Hello,

We supply small butchers and restaurant kitchens, and we want our own upright, hand-cranked sausage stuffer for the bench. We expect to sell 3,000 a year and can pay up to €160 each.

One filling should take 4 litres of mince, and the cook needs both hands free while filling. The piston must stay up when the handle is let go. Raising it from bottom to top should take no more than 6 turns. When stuffing, one turn should push out no more than 0.3 litre. At a meat pressure of 1.5 bar the hand force should stay under 60 N. If the outlet blocks and the pressure reaches 3 bar, nothing may bend or burst.

The supplied nozzle is for casings of 36 mm and up. It needs at least 120 mm of straight length to gather them on, and must pass 20 mm pieces of meat. A tray 70 mm deep stands under it. No air should be driven into the casing.

The base gets a strip of bench 350 mm wide and 260 mm deep; nozzle and handle may overhang. With the piston down and the handle hanging, the machine must store under a 720 mm shelf. In use it has 1.1 m of headroom. One person carries it, so keep it under 14 kg.

Everything that touches meat must suit EU Regulation 1935/2004 and come off for hand washing without workshop tools. Expect salt, fat, hot water and detergent.

A sheet-metal and machining works will build it. They can't curl the edge of a closed shell, and their press brake can't release a deep U-shaped fold.

Regards,
Purchasing

# The design

**How wide a cylinder**

Four litres sets the volume, and the hand force sets how wide the cylinder can be. I take a 140 mm cylinder, rolled from 1.2 mm stainless sheet and seam welded, so the bore is 137.6 mm and its area 14,870 mm². At 1.5 bar the thrust is 0.15 × 14,870 = 2,230 N; at 3 bar it is 4,460 N.

A 160 mm bore would be shorter, but its thrust is 3,020 N, and everything from handle to frame grows with it. A 120 mm bore, with the same 46 mm left above four litres, needs a cylinder 85 mm taller. The rack must grow as much again, and the raised machine then stands about 1,150 mm high, over the 1.1 m headroom. With 140 mm I have 315 mm of depth above the floor, or 4.68 litres to the brim.

**Thrust against turns**

The piston has 340 mm to rise. The brief wants that in six turns, and also under 60 N at the handle. One ratio can't do both. A 12-tooth pinion of module 2 moves a rack 75.4 mm a turn, so the piston rises in 4.5 turns. On a 185 mm crank the same pinion needs 2,230 × 75.4 / (2π × 185) = 145 N at 1.5 bar, before friction. A screw fine enough for the force would need far too many turns.

So there are two shafts and one crank that fits either. The upper one carries the rack pinion and a 52-tooth gear. The lower one has 11 teeth of module 1.25 in mesh with that gear. Cranking the lower shaft moves the piston 75.4 × 11/52 = 16 mm a turn, which is 0.24 litre. The handle then needs 31 N without friction, and about 42 N if a quarter or so is lost.

The rack is a 22 mm round bar of 420 stainless with a flat at the rear, where the teeth are cut 16 mm wide at their tips. The pinion's broad teeth stop the bar from turning. Shafts and gear are case-hardened 16MnCr5, zinc plated, and run in food-grade grease. The upper shaft's journal is 30 mm because its 29.2 mm pinion has to pass through that bore at assembly.

All this sits in one gear seat of cast A356 aluminium. The same shape in steel would weigh nearly three times as much. Rack and shafts run directly in its bores: they move at hand speed and in grease, and the price is better without bushes, but a wear test must show that the bores last. Two M8 bolts a side hold the seat. Their holes in the uprights are reamed to 8.1 mm, because they aim the rack down the cylinder.

The gear train would let the piston sink when the handle is released. I put a wave spring on the slow shaft, where the gear ratio multiplies its drag. It presses the collar on the seat with 110 N. At a friction of 0.2 and a mean radius of 10.8 mm that gives 0.24 Nm, against about 0.05 Nm from the weight of rack and piston. The handle, let go level on the upper shaft, adds about 0.06 Nm.

**Filling with both hands free**

A fixed cylinder would have to be filled past the piston, and a loose one has to be held. I hang it on four pegs, which are the heads of M10 socket screws in the uprights. The lower brackets have slots open downward; they are the pivot and carry the thrust. The upper slots open to the front. With the piston up, the cylinder swings back 30 degrees, where the lower brackets lean on two pins and it stays. Its front edge rises 9 mm as it swings, and the raised piston leaves 25 mm. Tilted, it also lifts off for washing.

Each upper slot has a throat, so the cylinder has to ride up a little over 1 mm to leave. It won't swing out by accident.

**Meat, air and grease**

The floor is a flat plate under pressure. As a clamped disc at 3 bar, a 1.2 mm sheet would see 0.75 × 0.3 × 68.8² / 1.2² = 740 MPa, far above the yield of 304. At 5 mm it is 43 MPa, and the outlet opening raises that locally. I mill the floor from plate with a 3 mm cove that meets the wall in a butt weld, so no corner holds meat. The elbow is investment cast, because it joins the floor's opening to a threaded spigot with rounded inside corners. The works can't curl the shell's edge, so a 5.5 mm wire hoop is welded on and ground flush with the bore.

The outlet axis is 101 mm above the bench, which leaves 85 mm under the 32 mm nozzle. The nozzle is a drawn root welded to plain tube, clamped by a three-lobed nut.

The piston is cast stainless, a 2.5 mm plate with three ribs, and carries a silicone lip seal. Air trapped under it leaves by a small valve. A spring holds the valve open by 1.5 mm, and the meat pushes it shut. On the way up it opens again and breaks the suction. The lower rack guide stands on the lower cover and dams the grease.

**Frame and covers**

The uprights are 2.5 mm stainless channels, 166 mm apart inside. The thrust runs from the pegs up through them to the seat, so the base carries only weight and rocking. The base is 1.5 mm sheet with welded corners. One wrap-round gear cover would be the deep U that the brake can't release, so the rear is a panel of its own. At 3,000 a year laser and brake suit the sheet. Dies pay for the crank, nut and seat, and moulds for the grip, seal and feet. Standard screws, nuts and pins, clinch nuts and the wave spring are bought.

The machine can't be used standing loose. At the top of the swing, 42 N acts 741 mm above the bench and makes 31 Nm, while the weight of the empty machine holds down only about 10 Nm. So each sole has a third hole, midway between its bolts and on through the base, for an M8 × 100 screw that passes through the bench to a washer and wing nut beneath. I work them out for 60 × 0.775 = 46.5 Nm either way, since on the upper shaft the handle swings up to 775 mm. The feet stand 91.5 mm before and behind the screws, so the pull is 46.5 / 0.0915 = 508 N, or 254 N each, even without the weight. Finger-tight is enough: 0.5 Nm on a wing nut clamps with about 0.5 / (0.2 × 0.008) = 310 N. The two screws, washers and wing nuts come in the box and suit a bench up to 45 mm thick; the model has only their holes, so they must be added to its parts list.

**Order of assembly**

1. In a cradle, the seat takes the rack from below, then the gear, the fast shaft through it, the spring pin, the slow shaft and the wave spring.
2. The covers close round the seat.
3. The piston, with seal and valve fitted, screws to the rack, and the welded cylinder goes over it.
4. The uprights come in from both sides with their pegs in the slots, and are bolted to the seat.
5. The piston in its bore lines up the uprights before the base is bolted on.
6. Crank, nozzle and nut go on last.

**Against the brief**

- Filling: met. 4.68 litres to the brim, and 4.1 litres even if filled only level while tilted.
- Both hands free: met, on the rest pins.
- Piston stays up: to be tested, since grease may halve the assumed friction. That would leave 0.12 Nm against 0.11 Nm; if the piston sinks, the wave spring must be stronger.
- Turns to raise: met, 4.5. Output a turn: met, 0.24 litre on the slow shaft.
- Hand force: about 42 N estimated; to be tested.
- Blocked outlet at 3 bar: missed, since nothing stops the hand at that pressure. Whether the parts stand 3 bar is also to be tested. The plain cylinder wall sees only 0.3 × 68.8 / 1.2 = 17 MPa, but I estimate about 1,700 MPa of contact stress on the rack teeth, not far below their static limit even if the rack is hardened, which the model doesn't specify yet and must.
- Nozzle: met. 32 mm outside, 30 mm clear, 135 mm of straight tube.
- Tray: met, with 85 mm under the nozzle.
- Air: to be tested.
- Base: met with the cylinder upright, 306 × 232 mm, but missed during filling. While it is filled, the tilted cylinder leans about 95 mm beyond the base's rear edge, so that much must stay free behind it. That makes 232 + 95 = 327 mm of depth on a 260 mm strip, where only nozzle and handle may overhang. May the cylinder do so too? Stored height: met, 646 mm. Raised height: met, 982 mm.
- Mass: met, about 12.1 kg.
- Food contact: 304 and silicone are chosen for it; migration is to be tested.
- Salt, fat, hot water and detergent: not shown. The nut and crank are bare aluminium, which strong detergent attacks, so they need a coating or another metal. The zinc-plated shaft ends need a corrosion test.
- Washing without tools: met. The cylinder lifts off, the piston and nozzle nut unscrew by hand, and a coin holds the valve pin while its knurled screw is undone.
- Price: not costed. It must be worked out against €160, slipping hub included, before release. The single crank, the bare bores, the screw heads as pegs and brackets that fit either side all serve it.

Some weak spots stay. Nothing limits the hand: about 84 N on the slow crank already gives 3 bar, and a strong user can go beyond. The crank's hub needs a clutch that holds at the 42 N or so of stuffing but always slips by 60 N on the handle, or 11 Nm: even without friction that gives only 1.5 × 60 / 31 = 2.9 bar. It adds to the price, and how far its slip force strays, new and worn, is to be tested. The bench has to be drilled for the two hold-down screws: will your customers allow that? The bare aluminium bores will wear sooner than bushes, and the rack has no wiper. Grease can follow its teeth down toward the cylinder, so the lower cover must get one.

The model that follows doesn't have the slipping hub yet, and I won't release it without one. I also need your answers on the leaning cylinder and the drilled bench first, since a no changes how the machine is filled or held down.

design.py (build123d, millimetres) builds the pieces and their assembly, and ends with product, the parts list, where each made piece names the folder of its shop programs. Its other words: bodies: what moves as one, the first standing still; joins: how the copies of a body hold; joints: a tree, each at 0 in the pose drawn; after: joints that move first; holds_by: the pair that keeps a setting, or hand, or load; stops: copies that meet at the end of a range; couples: gears, screws, belts and cables; followers: pushed along until they touch; springs: their two ends; order: each copy with the way it comes from, and how far; show: about six seconds of the product at work; yearly: how many are made in a year; spec: the ratings, loads, sizes and flows of such a product; turn: leaves its place by turning. Part 1 of 2:

FILE: design.py
"""Vertical sausage stuffer, 5 litres, two speeds."""
from math import acos, atan2, cos, hypot, pi, radians, sin, sqrt, tan

from build123d import *


# Base. Every fold in sheet has an inside radius of one thickness.
BASE_W, BASE_D, BASE_T, SKIRT, BEVEL, MITRE_GAP = 306, 232, 1.5, 12.5, 16.5, 0.1
FOOT_D, FOOT_H, FOOT_NECK, FOOT_INSET, CORNER_LEG, CORNER_TIP = 20, 8, 8, 23, 66, 6
DECK_Z = FOOT_H + SKIRT + BEVEL
DECK_W, DECK_D = (size - 2 * BEVEL - 4 * BASE_T * tan(pi / 8) for size in (BASE_W, BASE_D))  # the flat top
SLOPE = BEVEL * sqrt(2) - 4 * BASE_T * tan(pi / 8)  # the flat part of the bevel

# Uprights
SPAN, TOP_Z, UPRIGHT_W, UPRIGHT_T, FLANGE, SOLE, SOLE_W, CORNER_R, RELIEF = 166, 646, 110, 2.5, 18, 38, 104, 10, 1
SIDE = SPAN / 2
SOLE_BOLT_X, SOLE_BOLT_Y = 106, 41
SEAT_BOLT_Y, SEAT_BOLT_Z = -12, (532, 626)
SEAT_HOLE, SEAT_SINK = 8.1, 9.2  # reamed, so that the M8 bolts aim the rack down the cylinder
PIVOT_Z, CATCH_Z = 160, 432
CLEAR = {5: 5.8, 8: 9, 10: 10.5}  # clearance holes, ISO 273

# Covers
COVER_Z, COVER_H, COVER_D, COVER_T, COVER_LIP, RACK_HOLE, CLINCH_HOLE = 513, 132, 109, 1, 19, 23.5, 6.4
COVER_SCREW_Y, COVER_SCREW_Z, LID_SCREW_X, LID_SCREW_Y = 44, (528, 630), 64, 43
COVER_W, COVER_RETURN = SPAN - 0.6, 6
BACK_H = COVER_H - COVER_RETURN - 0.4

# Cylinder and outlet
CYL_D, CYL_L, CYL_T, CYL_Z, SHELL_L, WIRE_D, FLOOR_EDGE = 140, 320, 1.2, 137, 307, 5.5, 2
FLOOR_T, COVE_R, FRONT_T, CHUTE_R = 5, 3, 3.5, 3
FLOOR_H = FLOOR_T + COVE_R
CYL_R, BORE_R = CYL_D / 2, CYL_D / 2 - CYL_T
WIRE_R = BORE_R + WIRE_D / 2
BRACKET_W, BRACKET_H, BRACKET_T, BRACKET_X, BRACKET_LEG, BRACKET_R = 36, 36, 3, 82, 13.6, 1.5
BRIDGE_Z, HORN_Z, HEEL_Z, HORN_TIP = 22, 48, -22, 4  # the lower bracket, from its peg
PIVOT_LEG = [(-2 * BRACKET_T, BRIDGE_Z), (HORN_TIP - BRACKET_LEG, HORN_Z), (-BRACKET_LEG, HORN_Z),
             (-BRACKET_LEG, HEEL_Z), (HORN_TIP - BRACKET_LEG, HEEL_Z), (-2 * BRACKET_T, -BRACKET_H / 2)]
CATCH_LEG = [(-BRACKET_LEG, BRACKET_H / 2), (-BRACKET_LEG, -BRACKET_H / 2)]
PEG_D, PIVOT_SLOT, CATCH_SLOT = 16, 16.4, 20  # for the head of an ISO 4762 M10 screw
# The upper slot has a throat: the cylinder rides up over the peg and drops behind it. Its edge is (y, z, radius)
THROAT, THROAT_Y, RAMP, CATCH_LIFT = 17, 6.5, radians(18), 2
CATCH_EDGE = [(2 * BRACKET_T - BRACKET_W / 2, CATCH_SLOT / 2, BRACKET_R), (-THROAT_Y, THROAT / 2, 4),
              (PEG_D / 2, THROAT / 2 + (THROAT_Y + PEG_D / 2) * tan(RAMP), PEG_D / 2)]
TILT, REST_D, REST_L, REST_UP = 30, 7.1, 12, 30  # for filling, the lower brackets' rear legs lean on two pins
REST = Vector(0, (BRACKET_W + REST_D) / 2, REST_UP).rotate(Axis.X, -TILT)
OUTLET_Z, ELBOW_D, ELBOW_T, ELBOW_Y, SADDLE_H, SADDLE_T = 101, 62, 2.6, -38, 8, 2
DROP = CYL_Z - OUTLET_Z  # also the radius of the elbow's bend
THREAD_D, THREAD_P, THREAD_RELIEF = 56, 2, 3.5  # M56 x 2
SPIGOT_BORE, SPIGOT_ROOT, SPIGOT_END, NECK_D = 48, 73.5, 88, 59
NUT_D, NUT_HUB, NUT_L, NUT_SEAT, NUT_HOLE, NUT_BOSS = 67, 18, 23, 15, 50, 59
LOBE_R, LOBE_ROOT, LOBE_TIP, LOBE_Z, LOBE_FALL, LOBE_ANGLE = 51, 46, 18, 10, 3, 21
NOZZLE_D, NOZZLE_T, NOZZLE_END, ROOT_FLANGE, ROOT_D, ROOT_L = 32, 1, 247, 53, 48, 24

# Drive, in food-grade grease: module, teeth, and the profile shift that thickens the pinions' roots.
RACK_PINION, SLOW_PINION, GEAR = (2, 12, 0.4), (1.25, 11, 0.4), (1.25, 52, -0.4)
PRESSURE_ANGLE, BACKLASH, PLAY, TIP_CUT = radians(20), 0.1, 0.06, 0.2  # the pinions' tips are shortened, to keep a tough core
RACK_D, RACK_L, RACK_PLAIN, RACK_PITCH_Y = 22, 470, 62, 5.5  # short enough to wind out downward, above the base
RACK_PITCH, RACK_FLAT = pi * RACK_PINION[0], RACK_PITCH_Y + RACK_PINION[0]
FEED = RACK_PITCH * RACK_PINION[1] / 360  # mm a degree of the fast shaft
FAST_Y, FAST_Z, CRANK_ANGLE = RACK_PITCH_Y + RACK_PINION[0] * (RACK_PINION[1] / 2 + RACK_PINION[2]), 590, 18
CENTRES, SLOW_ANGLE = GEAR[0] * (GEAR[1] + SLOW_PINION[1]) / 2, 30
SLOW_Y, SLOW_Z = FAST_Y - CENTRES * sin(radians(SLOW_ANGLE)), FAST_Z - CENTRES * cos(radians(SLOW_ANGLE))
FAST_D, FAST_TAIL, SLOW_D, SLOW_TAIL, COLLAR_D, END_D, SQUARE = 30, 16, 18, 11, 25, 16, 12
FAST_NECK, SLOW_NECK, NECK_R, UNDERCUT, SHAFT_SQUARE = 20, 11.5, 1.5, 0.6, SQUARE - 0.1  # the necks let the hob run out
# Places along the shafts, from the rack's axis.
FAST_START, FAST_TEETH, FAST_JOURNAL = -32, (-10, 10), 28.5
SLOW_START, SLOW_TEETH, SLOW_JOURNAL, GEAR_X, GEAR_W = 14, (32, 48), 62.5, 32.5, 15
CHEEKS, CHEEK_Y, COLLAR_X, SHOULDER_X, SQUARE_X, END_X, END_PLAY = (28, 62), -4, 77, 82.3, 95, 115, 0.2
GEAR_HUB, PIN_D, PIN_X = 40, 6, 54
WAVE_SHAFT, WAVE_H = 19, 3.5  # the brake: a wave spring, fitted between the slow shaft's collar and the upright
WAVE_X = SIDE - WAVE_H

# Gear seat, its origin on the rack's axis at the height of the fast shaft.
DRAFT, SEAT_FRONT, BEAM_W, BEAM_H, BOSS_WALL, SEAT_STOCK, SEAT_TAP, SEAT_FILLET = 2, -21, 20, 18, 5.5, 2, 18, 1.5
WALLS, GUIDES, GUSSET = ((-33, -12.5), (12.5, 31.5), (58.5, 79.5)), ((-79, -47), (19, 50)), 28
BEAM_Z, STOP_Z = [z - FAST_Z for z in SEAT_BOLT_Z], COVER_Z - FAST_Z

# Piston and air valve.
PISTON_Z, PISTON_D, PISTON_T, PISTON_LEAD, RIM_H, RIM_R, HUB_D, HUB_H, RIB_T = 197, 136.6, 2.5, 2.5, 18, 61, 28, 30, 7
GROOVE_R, GROOVE_Z, GROOVE_W, SEAL_H, SEAL_SQUEEZE, SEAL_STRETCH, SEAL_NOSE, SEAL_LEAD = 63.8, 5, 10, 9, 0.5, 0.25, 68, 3
STUD_D, STUD_L, STUD_TAP, STUD_DRILL = 12, 30, 18, 22
VENT_Y, VENT_BOSS, VENT_H, VENT_ROOM, VENT_DEPTH, VENT_SLOT, VENT_SLOT_Z, VENT_LIFT = -34, 18, 20, 11, 16, 4, 8, 1.5
VENT_SINK, VENT_HEAD, VENT_CONE, VENT_LAND, VENT_STEM, VENT_TAP, VENT_DRILL, VENT_RELIEF, COIN_DEPTH = 19, 16, 2, 1, 7, 12, 15, 3, 0.8
VENT_OPEN = (VENT_SINK - VENT_HEAD) / 2 + VENT_CONE - VENT_LIFT  # the top of the valve's head, above the piston's face
SPRING_D, SPRING_WIRE, SPRING_L, VENT_L = 8.4, 0.6, VENT_DEPTH - VENT_OPEN, VENT_H - VENT_OPEN
RACK_Z = PISTON_Z + HUB_H
DOWN, UP = CYL_Z + FLOOR_T - PISTON_Z, COVER_Z - COVER_T - RACK_Z
RACK_MESH = FAST_Z - RACK_Z + (CRANK_ANGLE - 90) * FEED
RACK_GAPS = [z for k in range(-99, 99) if RACK_PLAIN + RACK_PITCH / 2 < (z := RACK_MESH + k * RACK_PITCH) < RACK_L + RACK_PITCH / 2]

# Crank, its origin at the inner face of the hub
CRANK_R, CRANK_HUB, CRANK_HUB_L, CRANK_EYE, CRANK_DRAFT = 185, 24, 23, 21.5, 1.5
ARM_Z, ARM_T, ARM_KNEE, ARM_ROOT, ARM_TIP, ARM_WEB, ARM_RIB = 41, 10, 44, 21, 16, 6, 4
THUMB_Z, THUMB_PAD, THUMB_PAD_W, THUMB_L = 10, 14.5, 10, 12
GRIP_X, GRIP_L, GRIP_D, GRIP_END, BEAD_D, BEAD_L, GRIP_PLAY = 151.5, 80, 18, 23.5, 27.5, 7, 0.4
AXLE_THREAD, AXLE_P, AXLE_D, AXLE_COLLAR, AXLE_HEAD, AXLE_HEAD_T, DRIVER_SLOT = 10, 1.5, 12, 15, 18, 4, 2
AXLE_X = SQUARE_X + ARM_Z
AXLE_NECK, AXLE_L = GRIP_X - AXLE_X + 3.5, GRIP_X - AXLE_X + GRIP_L - 0.5

ON_BASE, SIDES, CORNERS = (Align.CENTER, Align.CENTER, Align.MIN), (-1, 1), ((-1, -1), (1, -1), (1, 1), (-1, 1))


def turned(*points):
    """Revolves an outline of (radius, z) about Z."""
    with BuildPart() as part:
        with BuildSketch(Plane.XZ):
            Polygon(*points, align=None)
        revolve(axis=Axis.Z)
    return part.part


def ring(bore, outside, length):
    return turned((bore / 2, 0), (outside / 2, 0), (outside / 2, length), (bore / 2, length))


def folded(t, *points):
    """The section of a sheet whose middle follows the points."""
    with BuildSketch() as section:
        with BuildLine():
            FilletPolyline(*points, radius=1.5 * t)
        trace(line_width=t)
    return section.sketch


def belted(*circles):
    """The outline of a belt round circles (x, y, r), given anticlockwise."""
    points = []
    for (x0, y0, r0), (x1, y1, r1) in zip(circles, circles[1:] + circles[:1]):
        a = atan2(y1 - y0, x1 - x0) - acos((r0 - r1) / hypot(x1 - x0, y1 - y0))
        points += [(x0 + r0 * cos(a), y0 + r0 * sin(a)), (x1 + r1 * cos(a), y1 + r1 * sin(a))]
    with BuildSketch() as outline:
        with BuildLine():
            for k in range(0, len(points), 2):
                run, following = Line(*points[k:k + 2]), points[(k + 2) % len(points)]
                if following != points[k + 1]:
                    TangentArc(run @ 1, following, tangent=run % 1)
        make_face()
    return outline.sketch


def drilled(d, depth, thread=0, thread_depth=0):
    """A blind hole down from z = 0, with the drill's point; a thread is at its major diameter."""
    mouth = [(thread / 2, 0), (thread / 2, -thread_depth), (d / 2, -thread_depth)]
    return turned((0, 0), *mouth, (d / 2, -depth), (0, -depth - d / 2 / tan(radians(59))))


def tip_d(module, teeth, shift):
    return module * (teeth + 2 + 2 * shift) - 2 * TIP_CUT * (shift > 0)


def spur(module, teeth, shift):
    """Involute teeth, the first on +X."""
    pitch_r, tip_r = module * teeth / 2, tip_d(module, teeth, shift) / 2
    base_r, root_r = pitch_r * cos(PRESSURE_ANGLE), pitch_r + (shift - 1.25) * module
    thick = module * (pi / 2 + 2 * shift * tan(PRESSURE_ANGLE)) - BACKLASH
    involute = lambda r: tan(acos(base_r / r)) - acos(base_r / r)
    angle = lambda r: thick / 2 / pitch_r + involute(pitch_r) - involute(max(r, base_r))
    radii = [root_r - 0.2] + [r for k in range(7) if (r := base_r + (tip_r - base_r) * (k / 6) ** 2) > root_r + 0.4 * module]
    flank = [(r * cos(angle(r)), r * sin(angle(r))) for r in radii]
    with BuildSketch() as tooth:
        with BuildLine():
            Polyline((flank[0][0], 0), *flank[:2])
            Spline(*flank[1:])
            RadiusArc(flank[-1], (tip_r, 0), tip_r)
            mirror(about=Plane.XZ)
        make_face()
    with BuildSketch() as wheel:
        Circle(root_r)
        with PolarLocations(0, teeth):
            add(tooth.sketch)
        fillet([v for v in wheel.vertices() if Vector(v).length < root_r + 0.01], 0.3 * module)
    return wheel.sketch


def bevel_outline(flat):
    """Half widths of one side of the base: at the top bend, and at both edges of the bevel."""
    upper = flat / 2 + BASE_T * sin(pi / 4) - MITRE_GAP
    return flat / 2, upper, upper + SLOPE * cos(pi / 4)


def base_side(flat):
    """Bevel and skirt, mitred, along Y from the edge of the flat top."""
    knee, shift = 2 * BASE_T * tan(pi / 8), BASE_T / 2 * tan(pi / 8)
    top, upper, lower = bevel_outline(flat)
    with BuildPart() as side:
        with BuildSketch(Plane.XZ):
            add(folded(BASE_T, (0, -BASE_T / 2), (knee - shift, -BASE_T / 2),
                       (knee + BEVEL - BASE_T / 2, -BEVEL - shift), (knee + BEVEL - BASE_T / 2, -BEVEL - SKIRT)))
        extrude(amount=lower, both=True)
        with BuildSketch(Plane((knee, 0, 0), x_dir=(1, 0, -1), z_dir=(1, 0, 1))):
            half = [(-5, top), (knee, top), (knee, upper), (knee + SLOPE, lower), (50, lower)]
            Polygon(*[(s, -w) for s, w in half], *half[::-1], align=None)
        extrude(amount=20, both=True, mode=Mode.INTERSECT)
    return side.part


def make_base():
    # The corner welds that fill the mitres are left out
    sides = [Pos(DECK_W / 2, 0) * base_side(DECK_D), Rot(Z=90) * Pos(DECK_D / 2, 0) * base_side(DECK_W)]
    with BuildPart() as base:
        with BuildSketch():
            Rectangle(DECK_W, DECK_D)
            with GridLocations(2 * SOLE_BOLT_X, SOLE_BOLT_Y, 2, 3):  # the middle pair is for the screws through the bench
                Circle(CLEAR[8] / 2, mode=Mode.SUBTRACT)
        extrude(amount=-BASE_T)
        with PolarLocations(0, 2):
            add(sides)
    return base.part


def make_corner_plate():
    # Ties two skirts together and carries a foot
    with BuildPart() as plate:
        with BuildSketch() as outline:
            Polygon((0, 0), (CORNER_LEG - CORNER_TIP, 0), (CORNER_LEG - CORNER_TIP, CORNER_TIP),
                    (CORNER_TIP, CORNER_LEG - CORNER_TIP), (0, CORNER_LEG - CORNER_TIP), align=None)
            fillet(outline.vertices(), 2)
            with Locations((FOOT_INSET, FOOT_INSET)):
                Circle(FOOT_NECK / 2, mode=Mode.SUBTRACT)
        extrude(amount=BASE_T)
    return plate.part


def make_foot():
    # Its barb is pushed through the corner plate
    neck, barb = FOOT_NECK / 2, FOOT_H + BASE_T
    with BuildPart() as foot:
        add(turned((0, 0), (FOOT_D / 2 - 1.5, 0), (FOOT_D / 2, FOOT_H), (neck, FOOT_H), (neck, barb),
                   (neck + 1, barb), (neck + 1, barb + 0.8), (neck - 1, barb + 5), (0, barb + 5)))
        fillet(foot.edges().sort_by(Axis.Z)[0], 1.5)
    return foot.part


def web_holes(shafts):
    """(y, z, diameter) of the holes in an upright."""
    holes = [(SEAT_BOLT_Y, z, SEAT_HOLE) for z in SEAT_BOLT_Z] + [(0, z, CLEAR[10]) for z in (PIVOT_Z, CATCH_Z)]
    holes += [(y, z, CLEAR[5]) for y in (-COVER_SCREW_Y, COVER_SCREW_Y) for z in COVER_SCREW_Z]
    return holes + [(FAST_Y, FAST_Z, END_D + 1.5), (SLOW_Y, SLOW_Z, END_D + 1.5)] * shafts


def upright(hand, shafts):
    """A channel with a sole, open toward +X; hand = -1 for the one that is turned round."""
    t, edge, height = UPRIGHT_T, (UPRIGHT_W - UPRIGHT_T) / 2, TOP_Z - DECK_Z
    with BuildPart() as part:
        with BuildSketch():
            add(folded(t, (FLANGE, -edge), (t / 2, -edge), (t / 2, edge), (FLANGE, edge)))
        extrude(amount=height)
        fillet(part.edges().filter_by(Axis.Y).group_by(Axis.X)[-1].group_by(Axis.Z)[-1], CORNER_R)
        Box(4 * t, UPRIGHT_W, 2 * (2 * t + RELIEF), mode=Mode.SUBTRACT)
        with BuildSketch(Plane.XZ):
            add(folded(t, (t / 2, 2 * t + RELIEF), (t / 2, t / 2), (2 * t + RELIEF, t / 2)))
        extrude(amount=UPRIGHT_W / 2 - 2 * t - RELIEF, both=True)
        with BuildSketch() as sole:
            with Locations((2 * t + RELIEF, 0)):
                Rectangle(SOLE - 2 * t - RELIEF, SOLE_W, align=(Align.MIN, Align.CENTER))
            fillet(sole.vertices().group_by(Axis.X)[-1], CORNER_R)
            with Locations(*[(SOLE_BOLT_X - SIDE, y) for y in (-SOLE_BOLT_Y, 0, SOLE_BOLT_Y)]):
                Circle(CLEAR[8] / 2, mode=Mode.SUBTRACT)
        extrude(amount=t)
        with BuildSketch(Plane.YZ):
            for y, z, d in web_holes(shafts):
                with Locations((hand * y, z - DECK_Z)):
                    Circle(d / 2)
        extrude(amount=t, mode=Mode.SUBTRACT)
        with Locations(*[facing(1, t, hand * SEAT_BOLT_Y, z - DECK_Z) for z in SEAT_BOLT_Z]):
            CounterSinkHole(SEAT_HOLE / 2, SEAT_SINK / 2, t, counter_sink_angle=90)
    return part.part


def make_left_upright():
    return upright(-1, False)


def make_right_upright():
    return upright(1, True)


def cover(height, *onward):
    """A panel at -Y with lips at its bottom and sides; onward continues its section."""
    t, y, lip, inset = COVER_T, (COVER_T - COVER_D) / 2, COVER_LIP - COVER_D / 2, 2 * COVER_T + RELIEF
    with BuildPart() as part:
        with BuildSketch(Plane.YZ):
            add(folded(t, (lip, t / 2), (y, t / 2), (y, height), *onward))
        extrude(amount=SIDE - inset, both=True)
        with BuildSketch(Plane.XY.offset(inset)):
            add(folded(t, (t / 2 - SIDE, lip), (t / 2 - SIDE, y), (SIDE - t / 2, y), (SIDE - t / 2, lip)))
        extrude(amount=min(height, COVER_H - inset) - inset)
        with Locations(*[(s * LID_SCREW_X, -LID_SCREW_Y) for s in SIDES]):
            Cylinder(CLINCH_HOLE / 2, t, align=ON_BASE, mode=Mode.SUBTRACT)
        with BuildSketch(Plane.YZ):
            with Locations(*[(-COVER_SCREW_Y, z - COVER_Z) for z in COVER_SCREW_Z]):
                Circle(CLINCH_HOLE / 2)
        extrude(amount=SIDE, both=True, mode=Mode.SUBTRACT)
    return part.part


def make_gear_cover():
    rear, top = (COVER_D - COVER_T) / 2, COVER_H - COVER_T / 2
    with BuildPart() as part:
        add(cover(top, (rear, top), (rear, COVER_H - COVER_RETURN)))
        with Locations((0, 0, COVER_H - COVER_T)):
            Box(COVER_W, COVER_D - 4 * COVER_T - 2 * RELIEF, COVER_T, align=ON_BASE)
            Cylinder(RACK_HOLE / 2, COVER_T, align=ON_BASE, mode=Mode.SUBTRACT)
    return part.part


def make_back_cover():
    # A piece of its own, since so deep a U can't leave the brake
    return cover(BACK_H)


def make_lower_cover():
    with BuildPart() as cover:
        with BuildSketch():
            RectangleRounded(COVER_W, COVER_D - 1, 2)
            Circle(RACK_HOLE / 2, mode=Mode.SUBTRACT)  # the rack's guide stands round it, as a dam for the grease
            with GridLocations(2 * LID_SCREW_X, 2 * LID_SCREW_Y, 2, 2):
                Circle(CLEAR[5] / 2, mode=Mode.SUBTRACT)
        extrude(amount=COVER_T)
    return cover.part


def drafted(x0, x1, z0, z1, height):
    """A block that stands on the seat's front and narrows toward the rear."""
    with BuildPart() as block:
        with BuildSketch(Plane.XZ.offset(-SEAT_FRONT)):
            with Locations((x0, z0)):
                Rectangle(x1 - x0, z1 - z0, align=Align.MIN)
        extrude(amount=-height, taper=DRAFT)
    return block.part

def seat_casting():
    """Two braced beams, three bearing walls and two rack guides."""
    low, high = BEAM_Z
    end, rear, guide = SIDE + SEAT_STOCK, SEAT_FRONT + BEAM_H - 1, RACK_D / 2 + BOSS_WALL
    tail, fast, slow = (FAST_Y, 0, FAST_TAIL / 2 + BOSS_WALL), (FAST_Y, 0, FAST_D / 2 + BOSS_WALL), (SLOW_Y, SLOW_Z - FAST_Z, SLOW_D / 2 + BOSS_WALL)
    with BuildPart() as casting:
        add([drafted(-end, end, z - BEAM_W / 2, z + BEAM_W / 2, BEAM_H) for z in BEAM_Z])
        with BuildSketch(Plane.XZ.offset(-SEAT_FRONT)):  # gussets brace the long ends of the beams
            for z, tip in ((low, low + GUSSET), (high, high - GUSSET)):
                Polygon((2 - SIDE, z), (WALLS[0][0] + 6, z), (WALLS[0][0] + 6, tip), align=None)
        extrude(amount=-BEAM_H, taper=DRAFT)
        for wall, bosses in zip(WALLS, ([tail], [slow, fast], [slow, fast])):
            with BuildPart():
                with BuildSketch(Plane.YZ):
                    add(belted((SEAT_FRONT, low, 0), (rear, low, 0), *bosses, (rear, high, 0), (SEAT_FRONT, high, 0)))
                extrude(amount=SPAN, both=True)
                add(drafted(*wall, low - 3, high + 3, COVER_D), mode=Mode.INTERSECT)
        for z0, z1 in GUIDES:
            with BuildPart():
                with BuildSketch():
                    add(belted((-guide - 1.5, SEAT_FRONT, 0), (guide + 1.5, SEAT_FRONT, 0), (0, 0, guide)))
                extrude(amount=SPAN, both=True)
                add(drafted(-SIDE, SIDE, z0, z1, COVER_D), mode=Mode.INTERSECT)
        fillet([e for e in casting.edges() if e.is_interior], SEAT_FILLET)
    return casting.part

def make_gear_seat():
    # Shafts and rack run greased in its own bores, at 8 MPa and hand speed
    fast, slow = (FAST_Y, 0), (SLOW_Y, SLOW_Z - FAST_Z)
    with BuildPart() as seat:
        add(seat_casting())
        with Locations((0, 0, STOP_Z)):
            Box(SPAN, 200, 200, align=ON_BASE, mode=Mode.INTERSECT)
        with Locations((CHEEKS[0], CHEEK_Y, 0)):
            Box(CHEEKS[1] - CHEEKS[0], COVER_D, 200, align=(Align.MIN, Align.MIN, Align.CENTER), mode=Mode.SUBTRACT)
        Cylinder(RACK_D / 2, 200, mode=Mode.SUBTRACT)
        for at, d, start in ((fast, FAST_TAIL, WALLS[0][0]), (fast, FAST_D, 0), (slow, SLOW_TAIL, WALLS[1][0]),
                             (slow, SLOW_D, WALLS[2][0] - 1), (slow, COLLAR_D + 1, COLLAR_X)):
            with BuildSketch(Plane.YZ.offset(start)):
                with Locations(at):
                    Circle(d / 2)
            extrude(amount=SIDE - start, mode=Mode.SUBTRACT)
        with Locations(*[Location((s * SIDE, SEAT_BOLT_Y, z), (0, s * 90, 0)) for s in SIDES for z in BEAM_Z]):
            add(drilled(6.8, SEAT_TAP + 4, 8, SEAT_TAP), mode=Mode.SUBTRACT)
    return seat.part


def shaft(steps, pinion, teeth):
    """Steps of (diameter, from, to), a pinion cut between two places, and the square for the crank."""
    with BuildPart() as part:
        for d, z0, z1 in steps + [(tip_d(*pinion), *teeth), (END_D, SHOULDER_X, END_X)]:
            with Locations((0, 0, z0)):
                Cylinder(d / 2, z1 - z0, align=ON_BASE)
        circles = part.edges().filter_by(GeomType.CIRCLE).group_by(Axis.Z)
        neck = [min(group, key=lambda e: e.radius) for group in circles if steps[1][1] <= group[0].center().Z <= steps[1][2]]
        fillet(neck, NECK_R)
        fillet([min(group, key=lambda e: e.radius) for group in circles[:-1] if group[0].center().Z > COLLAR_X + 1], 0.5)
        chamfer(circles[0] + circles[-1], 1)
        for d, _, shoulder in steps[:-1:2]:  # the grinding wheel runs out at a journal's shoulder
            with Locations((0, 0, shoulder - UNDERCUT)):
                Torus(d / 2, UNDERCUT, mode=Mode.SUBTRACT)
        with BuildSketch(Plane.XY.offset(teeth[0])):
            Circle(FAST_D)
            add(spur(*pinion), mode=Mode.SUBTRACT)
        extrude(amount=teeth[1] - teeth[0] + NECK_R, mode=Mode.SUBTRACT)
        with BuildSketch(Plane.XY.offset(SQUARE_X)):
            Circle(END_D)
            Rectangle(SHAFT_SQUARE, SHAFT_SQUARE, mode=Mode.SUBTRACT)
        extrude(amount=END_X - SQUARE_X, mode=Mode.SUBTRACT)
    return part.part


def make_fast_shaft():
    steps = [(FAST_TAIL - PLAY, FAST_START, FAST_TEETH[0]), (FAST_NECK, FAST_TEETH[1], FAST_JOURNAL), (FAST_D - PLAY, FAST_JOURNAL, SHOULDER_X)]
    with BuildPart() as part:
        add(shaft(steps, RACK_PINION, FAST_TEETH))
        with Locations((0, 0, PIN_X)):
            Cylinder(PIN_D / 2, GEAR_HUB, rotation=(0, 90, 0), mode=Mode.SUBTRACT)
    return part.part


def make_slow_shaft():
    # The wave spring presses its collar on the seat, and that drag keeps the raised piston up
    steps = [(SLOW_TAIL - PLAY, SLOW_START, SLOW_TEETH[0]), (SLOW_NECK, SLOW_TEETH[1], SLOW_JOURNAL),
             (SLOW_D - PLAY, SLOW_JOURNAL, COLLAR_X), (COLLAR_D, COLLAR_X, WAVE_X), (WAVE_SHAFT, WAVE_X, SHOULDER_X)]
    return shaft(steps, SLOW_PINION, SLOW_TEETH)


def make_gear():
    with BuildPart() as gear:
        with BuildSketch(Plane.XY.offset(GEAR_X)):
            add(spur(*GEAR))
        extrude(amount=GEAR_W)
        with Locations((0, 0, CHEEKS[0] + END_PLAY)):
            Cylinder(GEAR_HUB / 2, CHEEKS[1] - CHEEKS[0] - 2 * END_PLAY, align=ON_BASE)
        fillet([e for e in gear.edges().filter_by(GeomType.CIRCLE) if e.length > GEAR_HUB and e.is_interior], 0.8)
        Cylinder(FAST_D / 2, SIDE, align=ON_BASE, mode=Mode.SUBTRACT)
        with Locations((0, 0, PIN_X)):
            Cylinder(PIN_D / 2, GEAR_HUB + 2, rotation=(0, 90, 0), mode=Mode.SUBTRACT)
    return gear.part


def make_rack():
    module, slant = RACK_PINION[0], tan(PRESSURE_ANGLE)
    half = lambda depth: RACK_PITCH / 4 + BACKLASH / 2 - depth * slant
    with BuildPart() as rack:
        Cylinder((RACK_D - PLAY) / 2, RACK_L, align=ON_BASE)
        chamfer(rack.edges().filter_by(GeomType.CIRCLE), 0.5)
        add(drilled(10.2, STUD_DRILL, STUD_D, STUD_TAP), rotation=(180, 0, 0), mode=Mode.SUBTRACT)
        with Locations((0, RACK_FLAT, RACK_PLAIN)):  # the flat makes the teeth 16 wide at their tips
            Box(RACK_D, RACK_D, RACK_L, align=(Align.CENTER, Align.MIN, Align.MIN), mode=Mode.SUBTRACT)
        with BuildSketch(Plane.YZ):  # teeth to the rear
            with Locations(*[(RACK_PITCH_Y, z) for z in RACK_GAPS]):
                flank = [(-depth, half(depth)) for depth in (-1.25 * module, 1.25 * module)]
                Polygon(*flank, *[(y, -z) for y, z in flank[::-1]], align=None)
        extrude(amount=RACK_D, both=True, mode=Mode.SUBTRACT)
    return rack.part


def vent_room(start):
    """The spring's chamber."""
    with BuildPart() as room:
        add(turned((0, start), (VENT_ROOM / 2, start), (VENT_ROOM / 2, VENT_DEPTH), (0, VENT_DEPTH)))
        fillet(room.edges().sort_by(Axis.Z)[-1], 0.6)
    return room.part


def make_piston():
    with BuildPart() as piston:
        Cylinder(PISTON_D / 2, RIM_H, align=ON_BASE)
        chamfer(piston.edges().sort_by(Axis.Z)[-1], 1)
        with BuildSketch(Plane.XY.offset(PISTON_T)) as pockets:
            Circle(RIM_R)
            Circle(HUB_D / 2, mode=Mode.SUBTRACT)
            with PolarLocations(RIM_R / 2, 3, start_angle=-90):
                Rectangle(RIM_R + 2, RIB_T, mode=Mode.SUBTRACT)
            with Locations((0, VENT_Y)):
                Circle(VENT_BOSS / 2, mode=Mode.SUBTRACT)
            fillet(pockets.vertices(), 3)
        extrude(amount=RIM_H, mode=Mode.SUBTRACT)
        fillet(piston.edges().filter_by_position(Axis.Z, PISTON_T - 0.1, PISTON_T + 0.1), 2)
        chamfer(piston.edges().sort_by(Axis.Z)[0], PISTON_LEAD)  # clears the floor's cove
        Cylinder(HUB_D / 2, HUB_H, align=ON_BASE)
        with Locations((0, 0, GROOVE_Z)):
            add(ring(2 * GROOVE_R, CYL_D, GROOVE_W), mode=Mode.SUBTRACT)
        with Locations((0, VENT_Y)):
            Cylinder(VENT_BOSS / 2, VENT_H, align=ON_BASE)
            add(vent_room(0), mode=Mode.SUBTRACT)
            Cylinder(VENT_STEM / 2, HUB_H, align=ON_BASE, mode=Mode.SUBTRACT)
            Cone(VENT_SINK / 2, 0, VENT_SINK / 2, align=ON_BASE, mode=Mode.SUBTRACT)  # the valve's seat
            with Locations((0, 0, VENT_SLOT_Z)):  # air leaves by this slot, and water rinses through it
                Box(VENT_BOSS + 2, VENT_SLOT, HUB_H, align=ON_BASE, mode=Mode.SUBTRACT)
        with Locations((0, 0, HUB_H)):
            add(drilled(10.2, STUD_DRILL, STUD_D, STUD_TAP), mode=Mode.SUBTRACT)
    return piston.part


def make_seal():
    # The lip faces the meat, and its bevel leads it over the rim. Drawn free: smaller than its groove and larger than the bore
    heel, fork = GROOVE_R - SEAL_STRETCH, SEAL_H - 3
    return turned((heel, 0), (heel + 1.8, 0), (heel + 2.2, fork), (SEAL_NOSE - 1.2, fork), (SEAL_NOSE - 0.8, 0), (SEAL_NOSE, 0),
                  (BORE_R + SEAL_SQUEEZE, SEAL_LEAD), (SEAL_NOSE, SEAL_H), (heel, SEAL_H))


def make_vent_pin():
    # Shut, its head lies inside the piston's face; a coin holds it while the screw is turned
    head, stem, face = VENT_HEAD / 2, VENT_STEM / 2 - 0.1, -VENT_CONE - VENT_LAND
    with BuildPart() as pin:
        add(turned((0, face), (head, face), (head, -VENT_CONE), (head - VENT_CONE, 0), (stem, 0), (stem, VENT_L), (0, VENT_L)))
        with Locations((0, 0, face)):
            Box(VENT_HEAD + 2, DRIVER_SLOT, 2 * COIN_DEPTH, mode=Mode.SUBTRACT)
        with Locations((0, 0, VENT_L)):
            add(drilled(3.3, VENT_DRILL, 4, VENT_TAP), mode=Mode.SUBTRACT)
            Hole(2.1, VENT_RELIEF)  # for the screw's plain neck
    return pin.part


def make_vent_spring():
    # Holds the air valve open
    return ring(SPRING_D - 2 * SPRING_WIRE, SPRING_D, SPRING_L)


def make_cylinder():
    return ring(2 * BORE_R, CYL_D, SHELL_L)


def make_rim():
    # Leads the seal in. A wire, its weld ground flush with the bore, as no machine here curls a closed shell
    with BuildPart() as rim:
        Torus(WIRE_R, WIRE_D / 2)
    return rim.part


def floor_window():
    """The opening into the elbow."""
    with BuildSketch() as window:
        SlotCenterPoint((0, ELBOW_Y - CYL_R / 2), (0, ELBOW_Y), ELBOW_D - 2 * ELBOW_T)
        Circle(CYL_R - FRONT_T, mode=Mode.INTERSECT)
        fillet(window.vertices().filter_by(lambda v: v.Y < ELBOW_Y - 1 and abs(v.X) > 1), CHUTE_R)
    return window.sketch


def make_floor():
    # Its cove rises to a butt weld with the wall, so that no corner or lap holds meat
    with BuildPart() as floor:
        Cylinder(CYL_R, FLOOR_H, align=ON_BASE)
        fillet(floor.edges().sort_by(Axis.Z)[0], FLOOR_EDGE)
        with BuildPart(mode=Mode.SUBTRACT) as well:
            with Locations((0, 0, FLOOR_T)):
                Cylinder(BORE_R, FLOOR_H, align=ON_BASE)
            fillet(well.edges().sort_by(Axis.Z)[0], COVE_R)
        extrude(floor_window(), amount=FLOOR_H, mode=Mode.SUBTRACT)
    return floor.part


def bracket(slot, leg):
    """A channel whose legs, outlined by (x, z), are welded to the cylinder; slot is the sketch of its way for the peg."""
    edge, back = (BRACKET_W - BRACKET_T) / 2, -BRACKET_T / 2
    with BuildPart() as part:
        with BuildSketch():
            add(folded(BRACKET_T, (-BRACKET_LEG, -edge), (back, -edge), (back, edge), (-BRACKET_LEG, edge)))
        extrude(amount=HORN_Z, both=True)
        with BuildSketch(Plane.XZ) as side:
            Polygon((1, leg[0][1]), *leg, (1, leg[-1][1]), align=None)
            fillet(side.vertices().filter_by(lambda v: v.X < 0), BRACKET_R)
        extrude(amount=BRACKET_W, both=True, mode=Mode.INTERSECT)
        with BuildSketch(Plane.YZ):
            add(slot)
        extrude(amount=-BRACKET_LEG, mode=Mode.SUBTRACT)
    return part.part


def make_lower_bracket():
    # Its legs run up the wall and down to the floor, to spread the thrust
    end, half = (PEG_D - PIVOT_SLOT) / 2, PIVOT_SLOT / 2 + 1
    with BuildSketch() as slot:
        SlotCenterPoint((0, end - BRACKET_W), (0, end), PIVOT_SLOT)
    with BuildPart() as part:
        add(bracket(slot.sketch, PIVOT_LEG))
        fillet(part.edges().filter_by(Axis.X).filter_by_position(Axis.Y, -half, half).group_by(Axis.Z)[0], BRACKET_R)  # lead-in at the mouth
    return part.part


def make_upper_bracket():
    corners = CATCH_EDGE + [(y, -z, r) for y, z, r in CATCH_EDGE[::-1]]
    with BuildSketch() as slot:
        with BuildLine():
            FilletPolyline((-BRACKET_W, CATCH_SLOT / 2), *[c[:2] for c in corners], (-BRACKET_W, -CATCH_SLOT / 2), radius=[c[2] for c in corners])
            Line((-BRACKET_W, -CATCH_SLOT / 2), (-BRACKET_W, CATCH_SLOT / 2))
        make_face()
    return bracket(slot.sketch, CATCH_LEG)


def chute(inset):
    """The elbow's bend, flush with the cylinder at the front, less a wall of inset."""
    r = ELBOW_D / 2 - inset
    with BuildPart() as part:
        with BuildSketch(Plane.XY.offset(DROP)):
            with Locations((0, ELBOW_Y)):
                Circle(r)
                Rectangle(2 * r, DROP, align=(Align.CENTER, Align.MAX))
        revolve(axis=Axis((0, ELBOW_Y - DROP, DROP), (-1, 0, 0)), revolution_arc=90)
        Cylinder(CYL_R - FRONT_T if inset else CYL_R, 4 * DROP, mode=Mode.INTERSECT)
        if inset:  # no corner for meat to stay in
            front = part.faces().sort_by(Axis.Y)[0]
            fillet(front.edges().sort_by(Axis.Z)[:-1], CHUTE_R)
    return part.part


def make_elbow():
    top, half, root = DROP + SADDLE_H, ELBOW_D / 2, THREAD_D / 2 - 0.7 * THREAD_P
    with BuildPart() as elbow:
        with BuildSketch(Plane.XZ) as saddle:  # laps the floor's round edge
            Polygon((CYL_R - 3, DROP - 14), (CYL_R, DROP - 14), (CYL_R + SADDLE_T, DROP - 4), (CYL_R + 1.2, top), (CYL_R, top), (CYL_R, DROP), (CYL_R - 3, DROP), align=None)
            fillet(saddle.vertices().sort_by_distance((CYL_R, DROP))[0], FLOOR_EDGE)
        revolve(axis=Axis.Z)
        with BuildSketch(Plane.XZ):
            Polygon((-half, 0), (half, 0), (half, DROP), (half - SADDLE_H, top), (SADDLE_H - half, top), (-half, DROP), align=None)
        extrude(amount=CYL_D, mode=Mode.INTERSECT)
        add(chute(0))
        add(turned((0, CYL_R - 7), (NECK_D / 2, CYL_R - 7), (NECK_D / 2, SPIGOT_ROOT), (root, SPIGOT_ROOT), (root, SPIGOT_ROOT + THREAD_RELIEF),
                   (THREAD_D / 2, SPIGOT_ROOT + THREAD_RELIEF), (THREAD_D / 2, SPIGOT_END - 1), (THREAD_D / 2 - 1, SPIGOT_END), (0, SPIGOT_END)), rotation=(90, 0, 0))
        fillet([e for e in elbow.edges() if abs(hypot((e @ 0.5).X, (e @ 0.5).Z) - NECK_D / 2) < 0.01 and (e @ 0.5).Y > -CYL_R - SADDLE_T and e.length > 10], 0.8)
        add(chute(ELBOW_T), mode=Mode.SUBTRACT)
        with BuildSketch(Plane.XZ.offset(55)):
            Circle(SPIGOT_BORE / 2)
        extrude(amount=SPIGOT_END, mode=Mode.SUBTRACT)
    return elbow.part


def make_locking_nut():
    r, neck, relief = NUT_D / 2, NUT_D / 2 - 1.5, THREAD_D / 2 + 0.25
    with BuildPart() as nut:
        with BuildSketch(Plane.XY.offset(LOBE_Z)) as outline:
            root = sqrt(r ** 2 - LOBE_ROOT ** 2 / 4) - 1
            with PolarLocations(0, 3):
                Polygon((root, -LOBE_ROOT / 2), (LOBE_R, -LOBE_TIP / 2), (LOBE_R, LOBE_TIP / 2), (root, LOBE_ROOT / 2), align=None)
            Circle(r)
            fillet(outline.vertices(), 2)
        extrude(amount=NUT_HUB - LOBE_Z, taper=DRAFT)
        with BuildSketch(Plane.XZ) as section:  # the lobes' faces fall toward their tips
            Polygon((0, 0), (LOBE_R + 1, 0), (LOBE_R + 1, NUT_HUB - LOBE_FALL), (r + 1, NUT_HUB), (0, NUT_HUB), align=None)
            fillet(section.vertices().group_by(Axis.Y)[-1].sort_by(Axis.X)[-1], 10)
        revolve(axis=Axis.Z, mode=Mode.INTERSECT)
        add(turned((0, 0), (neck - LOBE_Z * tan(radians(DRAFT)), 0), (neck, LOBE_Z), (0, LOBE_Z)))
        add(turned((0, NUT_HUB), (NUT_BOSS / 2, NUT_HUB), (NUT_HOLE / 2 + 1.5, NUT_L), (0, NUT_L)))
        fillet(nut.edges().filter_by(GeomType.CIRCLE).filter_by(lambda e: e.is_closed and 1 < e.center().Z < NUT_L - 1), 1)
        add(turned((0, 0), (THREAD_D / 2, 0), (THREAD_D / 2, NUT_SEAT - THREAD_RELIEF), (relief, NUT_SEAT - THREAD_RELIEF), (relief, NUT_SEAT),
                   (NUT_HOLE / 2, NUT_SEAT), (NUT_HOLE / 2, NUT_L), (0, NUT_L)), mode=Mode.SUBTRACT)
    return nut.part


def root_line():
    """The middle of the nozzle root's sheet: flange, dome and neck."""
    t, wall, neck = NOZZLE_T, (ROOT_D - NOZZLE_T) / 2, (NOZZLE_D - NOZZLE_T) / 2
    with BuildLine() as line:
        FilletPolyline((ROOT_FLANGE / 2, t / 2), (wall, t / 2), (wall, 12), (neck, 19), (neck, ROOT_L), radius=(1.5 * t, 10, 6))
    return line.line


def make_nozzle_root():
    with BuildPart() as root:
        with BuildSketch(Plane.XZ):
            trace(root_line(), line_width=NOZZLE_T)
        revolve(axis=Axis.Z)
    return root.part


def make_nozzle_tube():
    return ring(NOZZLE_D - 2 * NOZZLE_T, NOZZLE_D, NOZZLE_END - SPIGOT_END - ROOT_L)


def arm_line(lift):
    """The inner face of the cranked arm as (radius, z), moved across its thickness by lift."""
    rise = ARM_Z / (ARM_KNEE - CRANK_HUB / 2)
    shift = 1.3 * lift * sqrt(1 + rise ** 2)
    return [(-CRANK_R, shift - (CRANK_R + CRANK_HUB / 2) * rise), (ARM_KNEE + (lift - shift) / rise, ARM_Z + lift), (2 * CRANK_R, ARM_Z + lift)]


def arm_layer(low, high):
    """All that lies between two such lines."""
    with BuildPart() as layer:
        with BuildSketch(Plane.XZ) as side:
            Polygon(*arm_line(low), *arm_line(high)[::-1], align=None)
            fillet([v for v in side.vertices() if abs(v.X) < CRANK_R - 1], 15)
        extrude(amount=2 * CRANK_HUB, both=True)
    return layer.part


def arm_groove(side):
    """The flute in the outer (1) or inner (-1) face of the arm; it opens toward that side."""
    floor, reach = (ARM_T + side * ARM_WEB) / 2, 3 * ARM_Z
    ends = (CRANK_HUB / 2 + 3 - 2 * side, ARM_ROOT), (CRANK_R - CRANK_EYE / 2 - 2, ARM_TIP - 1)
    with BuildPart() as groove:
        with BuildSketch(Plane.XY.offset((ARM_Z + ARM_T) * (1 - side) / 2)):
            add(belted(*[(x, 0, width / 2 - ARM_RIB - 1 - side) for x, width in ends]))
        extrude(amount=side * reach, taper=-DRAFT)
        add(arm_layer(floor, floor + side * ARM_T), mode=Mode.INTERSECT)
        fillet([e for e in groove.edges() if abs((e % 0.5).Z) < 0.9 and abs(e.center().Y) > 1], 1)
    return groove.part


def hub_pocket():
    # Cores out the thick place where the arm meets the hub
    with BuildPart() as pocket:
        with Locations((CRANK_HUB / 2 + 1, 0)):
            Cone(3.6, 3.2, CRANK_HUB_L / 2, align=ON_BASE)
        fillet(pocket.edges().sort_by(Axis.Z)[-1], 2)
    return pocket.part

def make_crank():
    with BuildPart() as crank:
        with BuildSketch():
            Polygon((0, -ARM_ROOT / 2), (CRANK_R, -ARM_TIP / 2), (CRANK_R, ARM_TIP / 2), (0, ARM_ROOT / 2), align=None)
            with Locations((CRANK_R, 0)):
                Circle(CRANK_EYE / 2)
        extrude(amount=ARM_Z + ARM_T, taper=CRANK_DRAFT)
        add(arm_layer(0, ARM_T), mode=Mode.INTERSECT)
        add(arm_groove(1), mode=Mode.SUBTRACT)
        with BuildSketch():
            Circle(CRANK_HUB / 2)
            Rectangle(THUMB_PAD, THUMB_PAD_W, align=(Align.MAX, Align.CENTER))
        extrude(amount=CRANK_HUB_L, taper=CRANK_DRAFT)
        add([arm_groove(-1), hub_pocket()], mode=Mode.SUBTRACT)
        Box(SQUARE, SQUARE, CRANK_HUB_L, align=ON_BASE, mode=Mode.SUBTRACT)  # fits either shaft
        with Locations((-THUMB_PAD / 2, 0, THUMB_Z)):
            Cylinder(2.5, THUMB_PAD, rotation=(0, 90, 0), mode=Mode.SUBTRACT)
        with Locations((CRANK_R, 0)):
            Cylinder(AXLE_THREAD / 2, ARM_Z + ARM_T, align=ON_BASE, mode=Mode.SUBTRACT)
    return crank.part


def grip_bore():
    """(radius, z) from the crank outward: two bearings, and the recess for the axle's head."""
    near, far, seat = (AXLE_D + GRIP_PLAY) / 2, (AXLE_COLLAR + GRIP_PLAY) / 2, GRIP_L - AXLE_HEAD_T - 1
    return [(near, 0), (near + 0.1, 11), (far, seat - 11), (far + 0.1, seat), (AXLE_HEAD / 2 + 0.8, seat), (AXLE_HEAD / 2 + 1, GRIP_L)]

def make_grip():
    with BuildPart() as grip:
        with BuildSketch(Plane.XZ):
            with BuildLine():
                Polyline((GRIP_END / 2, GRIP_L - BEAD_L), (GRIP_D / 2, 0), *grip_bore(), (GRIP_END / 2, GRIP_L))
                ThreePointArc((GRIP_END / 2, GRIP_L), (BEAD_D / 2, GRIP_L - BEAD_L / 2), (GRIP_END / 2, GRIP_L - BEAD_L))
            make_face()
        revolve(axis=Axis.Z)
    return grip.part


def axle_outline():
    """(radius, z) from the threaded end to the head."""
    thread, head = AXLE_THREAD / 2, AXLE_L - AXLE_HEAD_T
    return [(thread - 1, 0), (thread, 1), (thread, AXLE_NECK), (AXLE_D / 2, AXLE_NECK), (AXLE_D / 2, head - 11.5),
            (AXLE_COLLAR / 2, head - 9), (AXLE_COLLAR / 2, head), (AXLE_HEAD / 2, head), (AXLE_HEAD / 2, AXLE_L)]


def make_grip_axle():
    with BuildPart() as axle:
        add(turned((0, 0), *axle_outline(), (0, AXLE_L)))
        with Locations((0, 0, AXLE_L)):  # for a screwdriver
            Box(AXLE_HEAD + 2, DRIVER_SLOT, 2 * DRIVER_SLOT, mode=Mode.SUBTRACT)
    return axle.part


# Bought parts


def hexagon(flats, height):
    corner, edge = flats / sqrt(3), 0.06 * flats
    with BuildPart() as part:
        with BuildSketch():
            RegularPolygon(corner, 6)
        extrude(amount=height)
        add(turned((0, 0), (flats / 2, 0), (corner + 0.1, edge), (corner + 0.1, height - edge), (flats / 2, height), (0, height)), mode=Mode.INTERSECT)
    return part.part


def shank(d, length):
    return turned((0, 0), (0, -length), (d / 2 - 0.6, -length), (d / 2, 0.6 - length), (d / 2, 0))


def make_hex_bolt():
    with BuildPart() as bolt:
        add([hexagon(13, 5.3), shank(8, 16)])
    return bolt.part


def make_thin_nut():
    with BuildPart() as nut:
        add(hexagon(16, 5))
        Hole(5)
    return nut.part


def make_lock_nut():
    with BuildPart() as nut:
        add([hexagon(13, 6.8), turned((0, 6.8), (6.1, 6.8), (5.2, 9.2), (0, 9.2))])
        Hole(4)
    return nut.part


def make_dome_nut():
    with BuildPart() as nut:
        add(hexagon(16, 8))
        Cylinder(7.6, 12.4, align=ON_BASE)
        with Locations((0, 0, 12.4)):
            Sphere(7.6, arc_size1=0, align=ON_BASE)
        Cylinder(5, 12, align=ON_BASE, mode=Mode.SUBTRACT)
    return nut.part


def make_peg():
    with BuildPart() as screw:
        add([turned((0, 0), (PEG_D / 2, 0), (PEG_D / 2, 9), (7.1, 10), (0, 10)), shank(10, 12)])
        with BuildSketch(Plane.XY.offset(4.5)):
            RegularPolygon(4, 6, major_radius=False)
        extrude(amount=6, mode=Mode.SUBTRACT)
    return screw.part


def pan_screw(d, length, head, height):
    with BuildPart() as screw:
        Cylinder(head / 2, height, align=ON_BASE)
        fillet(screw.edges().sort_by(Axis.Z)[-1], 0.55 * height)
        add(shank(d, length))
        with Locations((0, 0, height)):
            Box(d, d / 5, height, mode=Mode.SUBTRACT)
            Box(d / 5, d, height, mode=Mode.SUBTRACT)
    return screw.part


def make_clinch_nut():
    return turned((2.5, -0.9), (CLINCH_HOLE / 2, -0.9), (CLINCH_HOLE / 2, 0), (4.35, 0), (4.35, 2), (2.5, 2))


def thumb_screw(d, length, head, height):
    with BuildPart() as screw:
        Cylinder(head / 2, height, align=ON_BASE)
        chamfer(screw.edges().filter_by(GeomType.CIRCLE), 0.4)
        add(shank(d, length))
    return screw.part


def make_rest_pin():
    return turned((0, 0), (4.5, 0), (4.5, 0.8), (REST_D / 2, 0.8), (REST_D / 2, REST_L), (0, REST_L))


def make_spring_pin():
    with BuildPart() as pin:
        add(ring(PIN_D - 2.4, PIN_D, GEAR_HUB))
        Box(PIN_D, 1, GEAR_HUB, align=(Align.MIN, Align.CENTER, Align.MIN), mode=Mode.SUBTRACT)
    return pin.part


def facing(side, x, y, z):
    """Z along +X (side = 1) or -X."""
    return Location((side * x, y, z), (0, side * 90, 0))


def on_shaft(y, z, angle):
    """Z along the shaft; X hangs down, turned toward the front by angle."""
    return facing(1, 0, y, z) * Rot(Z=-angle)


COVER_SCREWS = [(sx, sy, z) for sx in SIDES for sy in SIDES for z in COVER_SCREW_Z]
FAST = on_shaft(FAST_Y, FAST_Z, CRANK_ANGLE)
SLOW = on_shaft(SLOW_Y, SLOW_Z, SLOW_ANGLE + 180 + (180 + (SLOW_ANGLE - CRANK_ANGLE) * GEAR[1]) / SLOW_PINION[1])
OUTLET = Location((0, 0, OUTLET_Z), (90, 0, 0))
VENT = Pos(0, VENT_Y, PISTON_Z)

if __name__ == "__main__":
    plate, foot, bolt, nut, peg, dome_nut = make_corner_plate(), make_foot(), make_hex_bolt(), make_lock_nut(), make_peg(), make_dome_nut()
    screw, washer, clinch_nut = pan_screw(5, 8, 9.5, 3.7), ring(5.3, 10, 1), make_clinch_nut()
    lower_bracket, upper_bracket, rest_pin = make_lower_bracket(), make_upper_bracket(), make_rest_pin()
    corners = [Pos(sx * (BASE_W / 2 - BASE_T), sy * (BASE_D / 2 - BASE_T)) * Rot(Z=90 * k) for k, (sx, sy) in enumerate(CORNERS)]
    soles = [Pos(sx * SOLE_BOLT_X, sy * SOLE_BOLT_Y, DECK_Z) for sx, sy in CORNERS]
    lids = [Pos(sx * LID_SCREW_X, sy * LID_SCREW_Y, COVER_Z) for sx, sy in CORNERS]
    covers = [facing(s, SIDE, sy * COVER_SCREW_Y, z) for s, sy, z in COVER_SCREWS]
    pegs = [facing(s, SIDE, 0, z) for s in SIDES for z in (PIVOT_Z, CATCH_Z)]
    assembly = Compound(children=[
        Pos(0, 0, DECK_Z) * make_base(),  # Base-1
        *[at * Pos(0, 0, FOOT_H) * plate for at in corners],  # Corner plate
        *[at * Pos(FOOT_INSET, FOOT_INSET) * foot for at in corners],  # Foot
        Location((-SIDE, 0, DECK_Z), (0, 0, 180)) * make_left_upright(),  # Left upright-1
        Pos(SIDE, 0, DECK_Z) * make_right_upright(),  # Right upright-1
        *[facing(s, SIDE, REST.Y, PIVOT_Z + REST.Z) * Rot(X=180) * rest_pin for s in SIDES],  # Rest pin
        *[at * Pos(0, 0, UPRIGHT_T) * bolt for at in soles],  # Base bolt
        *[at * Pos(0, 0, -BASE_T) * Rot(X=180) * nut for at in soles],  # Base nut
        *[at * Rot(X=180) * peg for at in pegs],  # Stud
        *[at * Pos(0, 0, UPRIGHT_T) * dome_nut for at in pegs],  # Dome nut
        Pos(0, 0, FAST_Z) * make_gear_seat(),  # Gear seat-1
        *[facing(s, SIDE + UPRIGHT_T, SEAT_BOLT_Y, z) * bolt for s in SIDES for z in SEAT_BOLT_Z],  # Seat bolt
        FAST * make_fast_shaft(),  # Fast shaft-1
        FAST * make_gear(),  # Gear-1
        FAST * Location((-GEAR_HUB / 2, 0, PIN_X), (0, 90, 0)) * make_spring_pin(),  # Spring pin-1
        SLOW * make_slow_shaft(),  # Slow shaft-1
        SLOW * Pos(0, 0, WAVE_X) * ring(WAVE_SHAFT + 1, COLLAR_D - 0.5, WAVE_H),  # Wave washer-1
        Pos(0, 0, COVER_Z) * make_gear_cover(),  # Gear cover-1
        Location((0, 0, COVER_Z), (0, 0, 180)) * make_back_cover(),  # Back cover-1
        *[at * Pos(0, 0, -COVER_T) * Rot(X=180) * clinch_nut for at in covers],  # Clinch nut
        *[at * Pos(0, 0, COVER_T) * clinch_nut for at in lids],  # Clinch nut
        *[at * Pos(0, 0, UPRIGHT_T) * washer for at in covers],  # Washer
        *[at * Pos(0, 0, UPRIGHT_T + 1) * screw for at in covers],  # Cover screw
        Pos(0, 0, COVER_Z - COVER_T) * make_lower_cover(),  # Lower cover-1
        *[at * Pos(0, 0, -COVER_T) * Rot(X=180) * screw for at in lids],  # Cover screw
        Pos(0, 0, RACK_Z) * make_rack(),  # Rack-1
        Pos(0, 0, RACK_Z + STUD_L / 2) * shank(STUD_D, STUD_L),  # Piston stud-1
        Pos(0, 0, PISTON_Z) * make_piston(),  # Piston-1
        Pos(0, 0, PISTON_Z + GROOVE_Z + GROOVE_W - SEAL_H) * make_seal(),  # Seal-1
        VENT * Pos(0, 0, VENT_OPEN) * make_vent_pin(),  # Vent pin-1
        VENT * Pos(0, 0, VENT_OPEN) * make_vent_spring(),  # Vent spring-1
        VENT * Pos(0, 0, VENT_H) * thumb_screw(4, 10, 16, 3.5),  # Vent screw-1
        Pos(0, 0, CYL_Z + FLOOR_H) * make_cylinder(),  # Cylinder-1
        Pos(0, 0, CYL_Z + CYL_L - WIRE_D / 2) * make_rim(),  # Rim-1
        Pos(0, 0, CYL_Z) * make_floor(),  # Floor-1
        *[Location((s * BRACKET_X, 0, PIVOT_Z), (0, 0, 90 - 90 * s)) * lower_bracket for s in SIDES],  # Lower bracket
        *[Location((s * BRACKET_X, 0, CATCH_Z - CATCH_LIFT), (0, 90 - 90 * s, 0)) * upper_bracket for s in SIDES],  # Upper bracket
        Pos(0, 0, OUTLET_Z) * make_elbow(),  # Elbow-1
        OUTLET * Pos(0, 0, SPIGOT_END) * make_nozzle_root(),  # Nozzle root-1
        OUTLET * Pos(0, 0, SPIGOT_END + ROOT_L) * make_nozzle_tube(),  # Nozzle tube-1
        OUTLET * Pos(0, 0, SPIGOT_END + NOZZLE_T - NUT_SEAT) * Rot(Z=LOBE_ANGLE) * make_locking_nut(),  # Locking nut-1
        FAST * Pos(0, 0, SQUARE_X) * make_crank(),  # Crank-1
        FAST * Location((-SHAFT_SQUARE / 2 - THUMB_L, 0, SQUARE_X + THUMB_Z), (0, -90, 0)) * thumb_screw(5, THUMB_L, 20, 4),  # Thumb screw-1
        FAST * Pos(CRANK_R, 0, AXLE_X) * make_grip_axle(),  # Grip axle-1
        FAST * Pos(CRANK_R, 0, AXLE_X + ARM_T) * make_thin_nut(),  # Axle nut-1
        FAST * Pos(CRANK_R, 0, GRIP_X) * make_grip(),  # Grip-1
    ])


def made(name, material="stainless steel 304", finish="brushed stainless steel", **more):
    return {name: {"folder": name.lower().replace(" ", "_"), "material": material, "finish": finish, **more}}


def bought(name, size, **more):
    return {name: {"bought": size, "material": "stainless steel 304", "finish": "stainless steel", **more}}


def copies(name, first, last):
    return [f"{name}-{k}" for k in range(first, last + 1)]


def put(names, way, travel, **more):
    return {"put": [names] if isinstance(names, str) else names, "from": way, "travel": travel, **more}
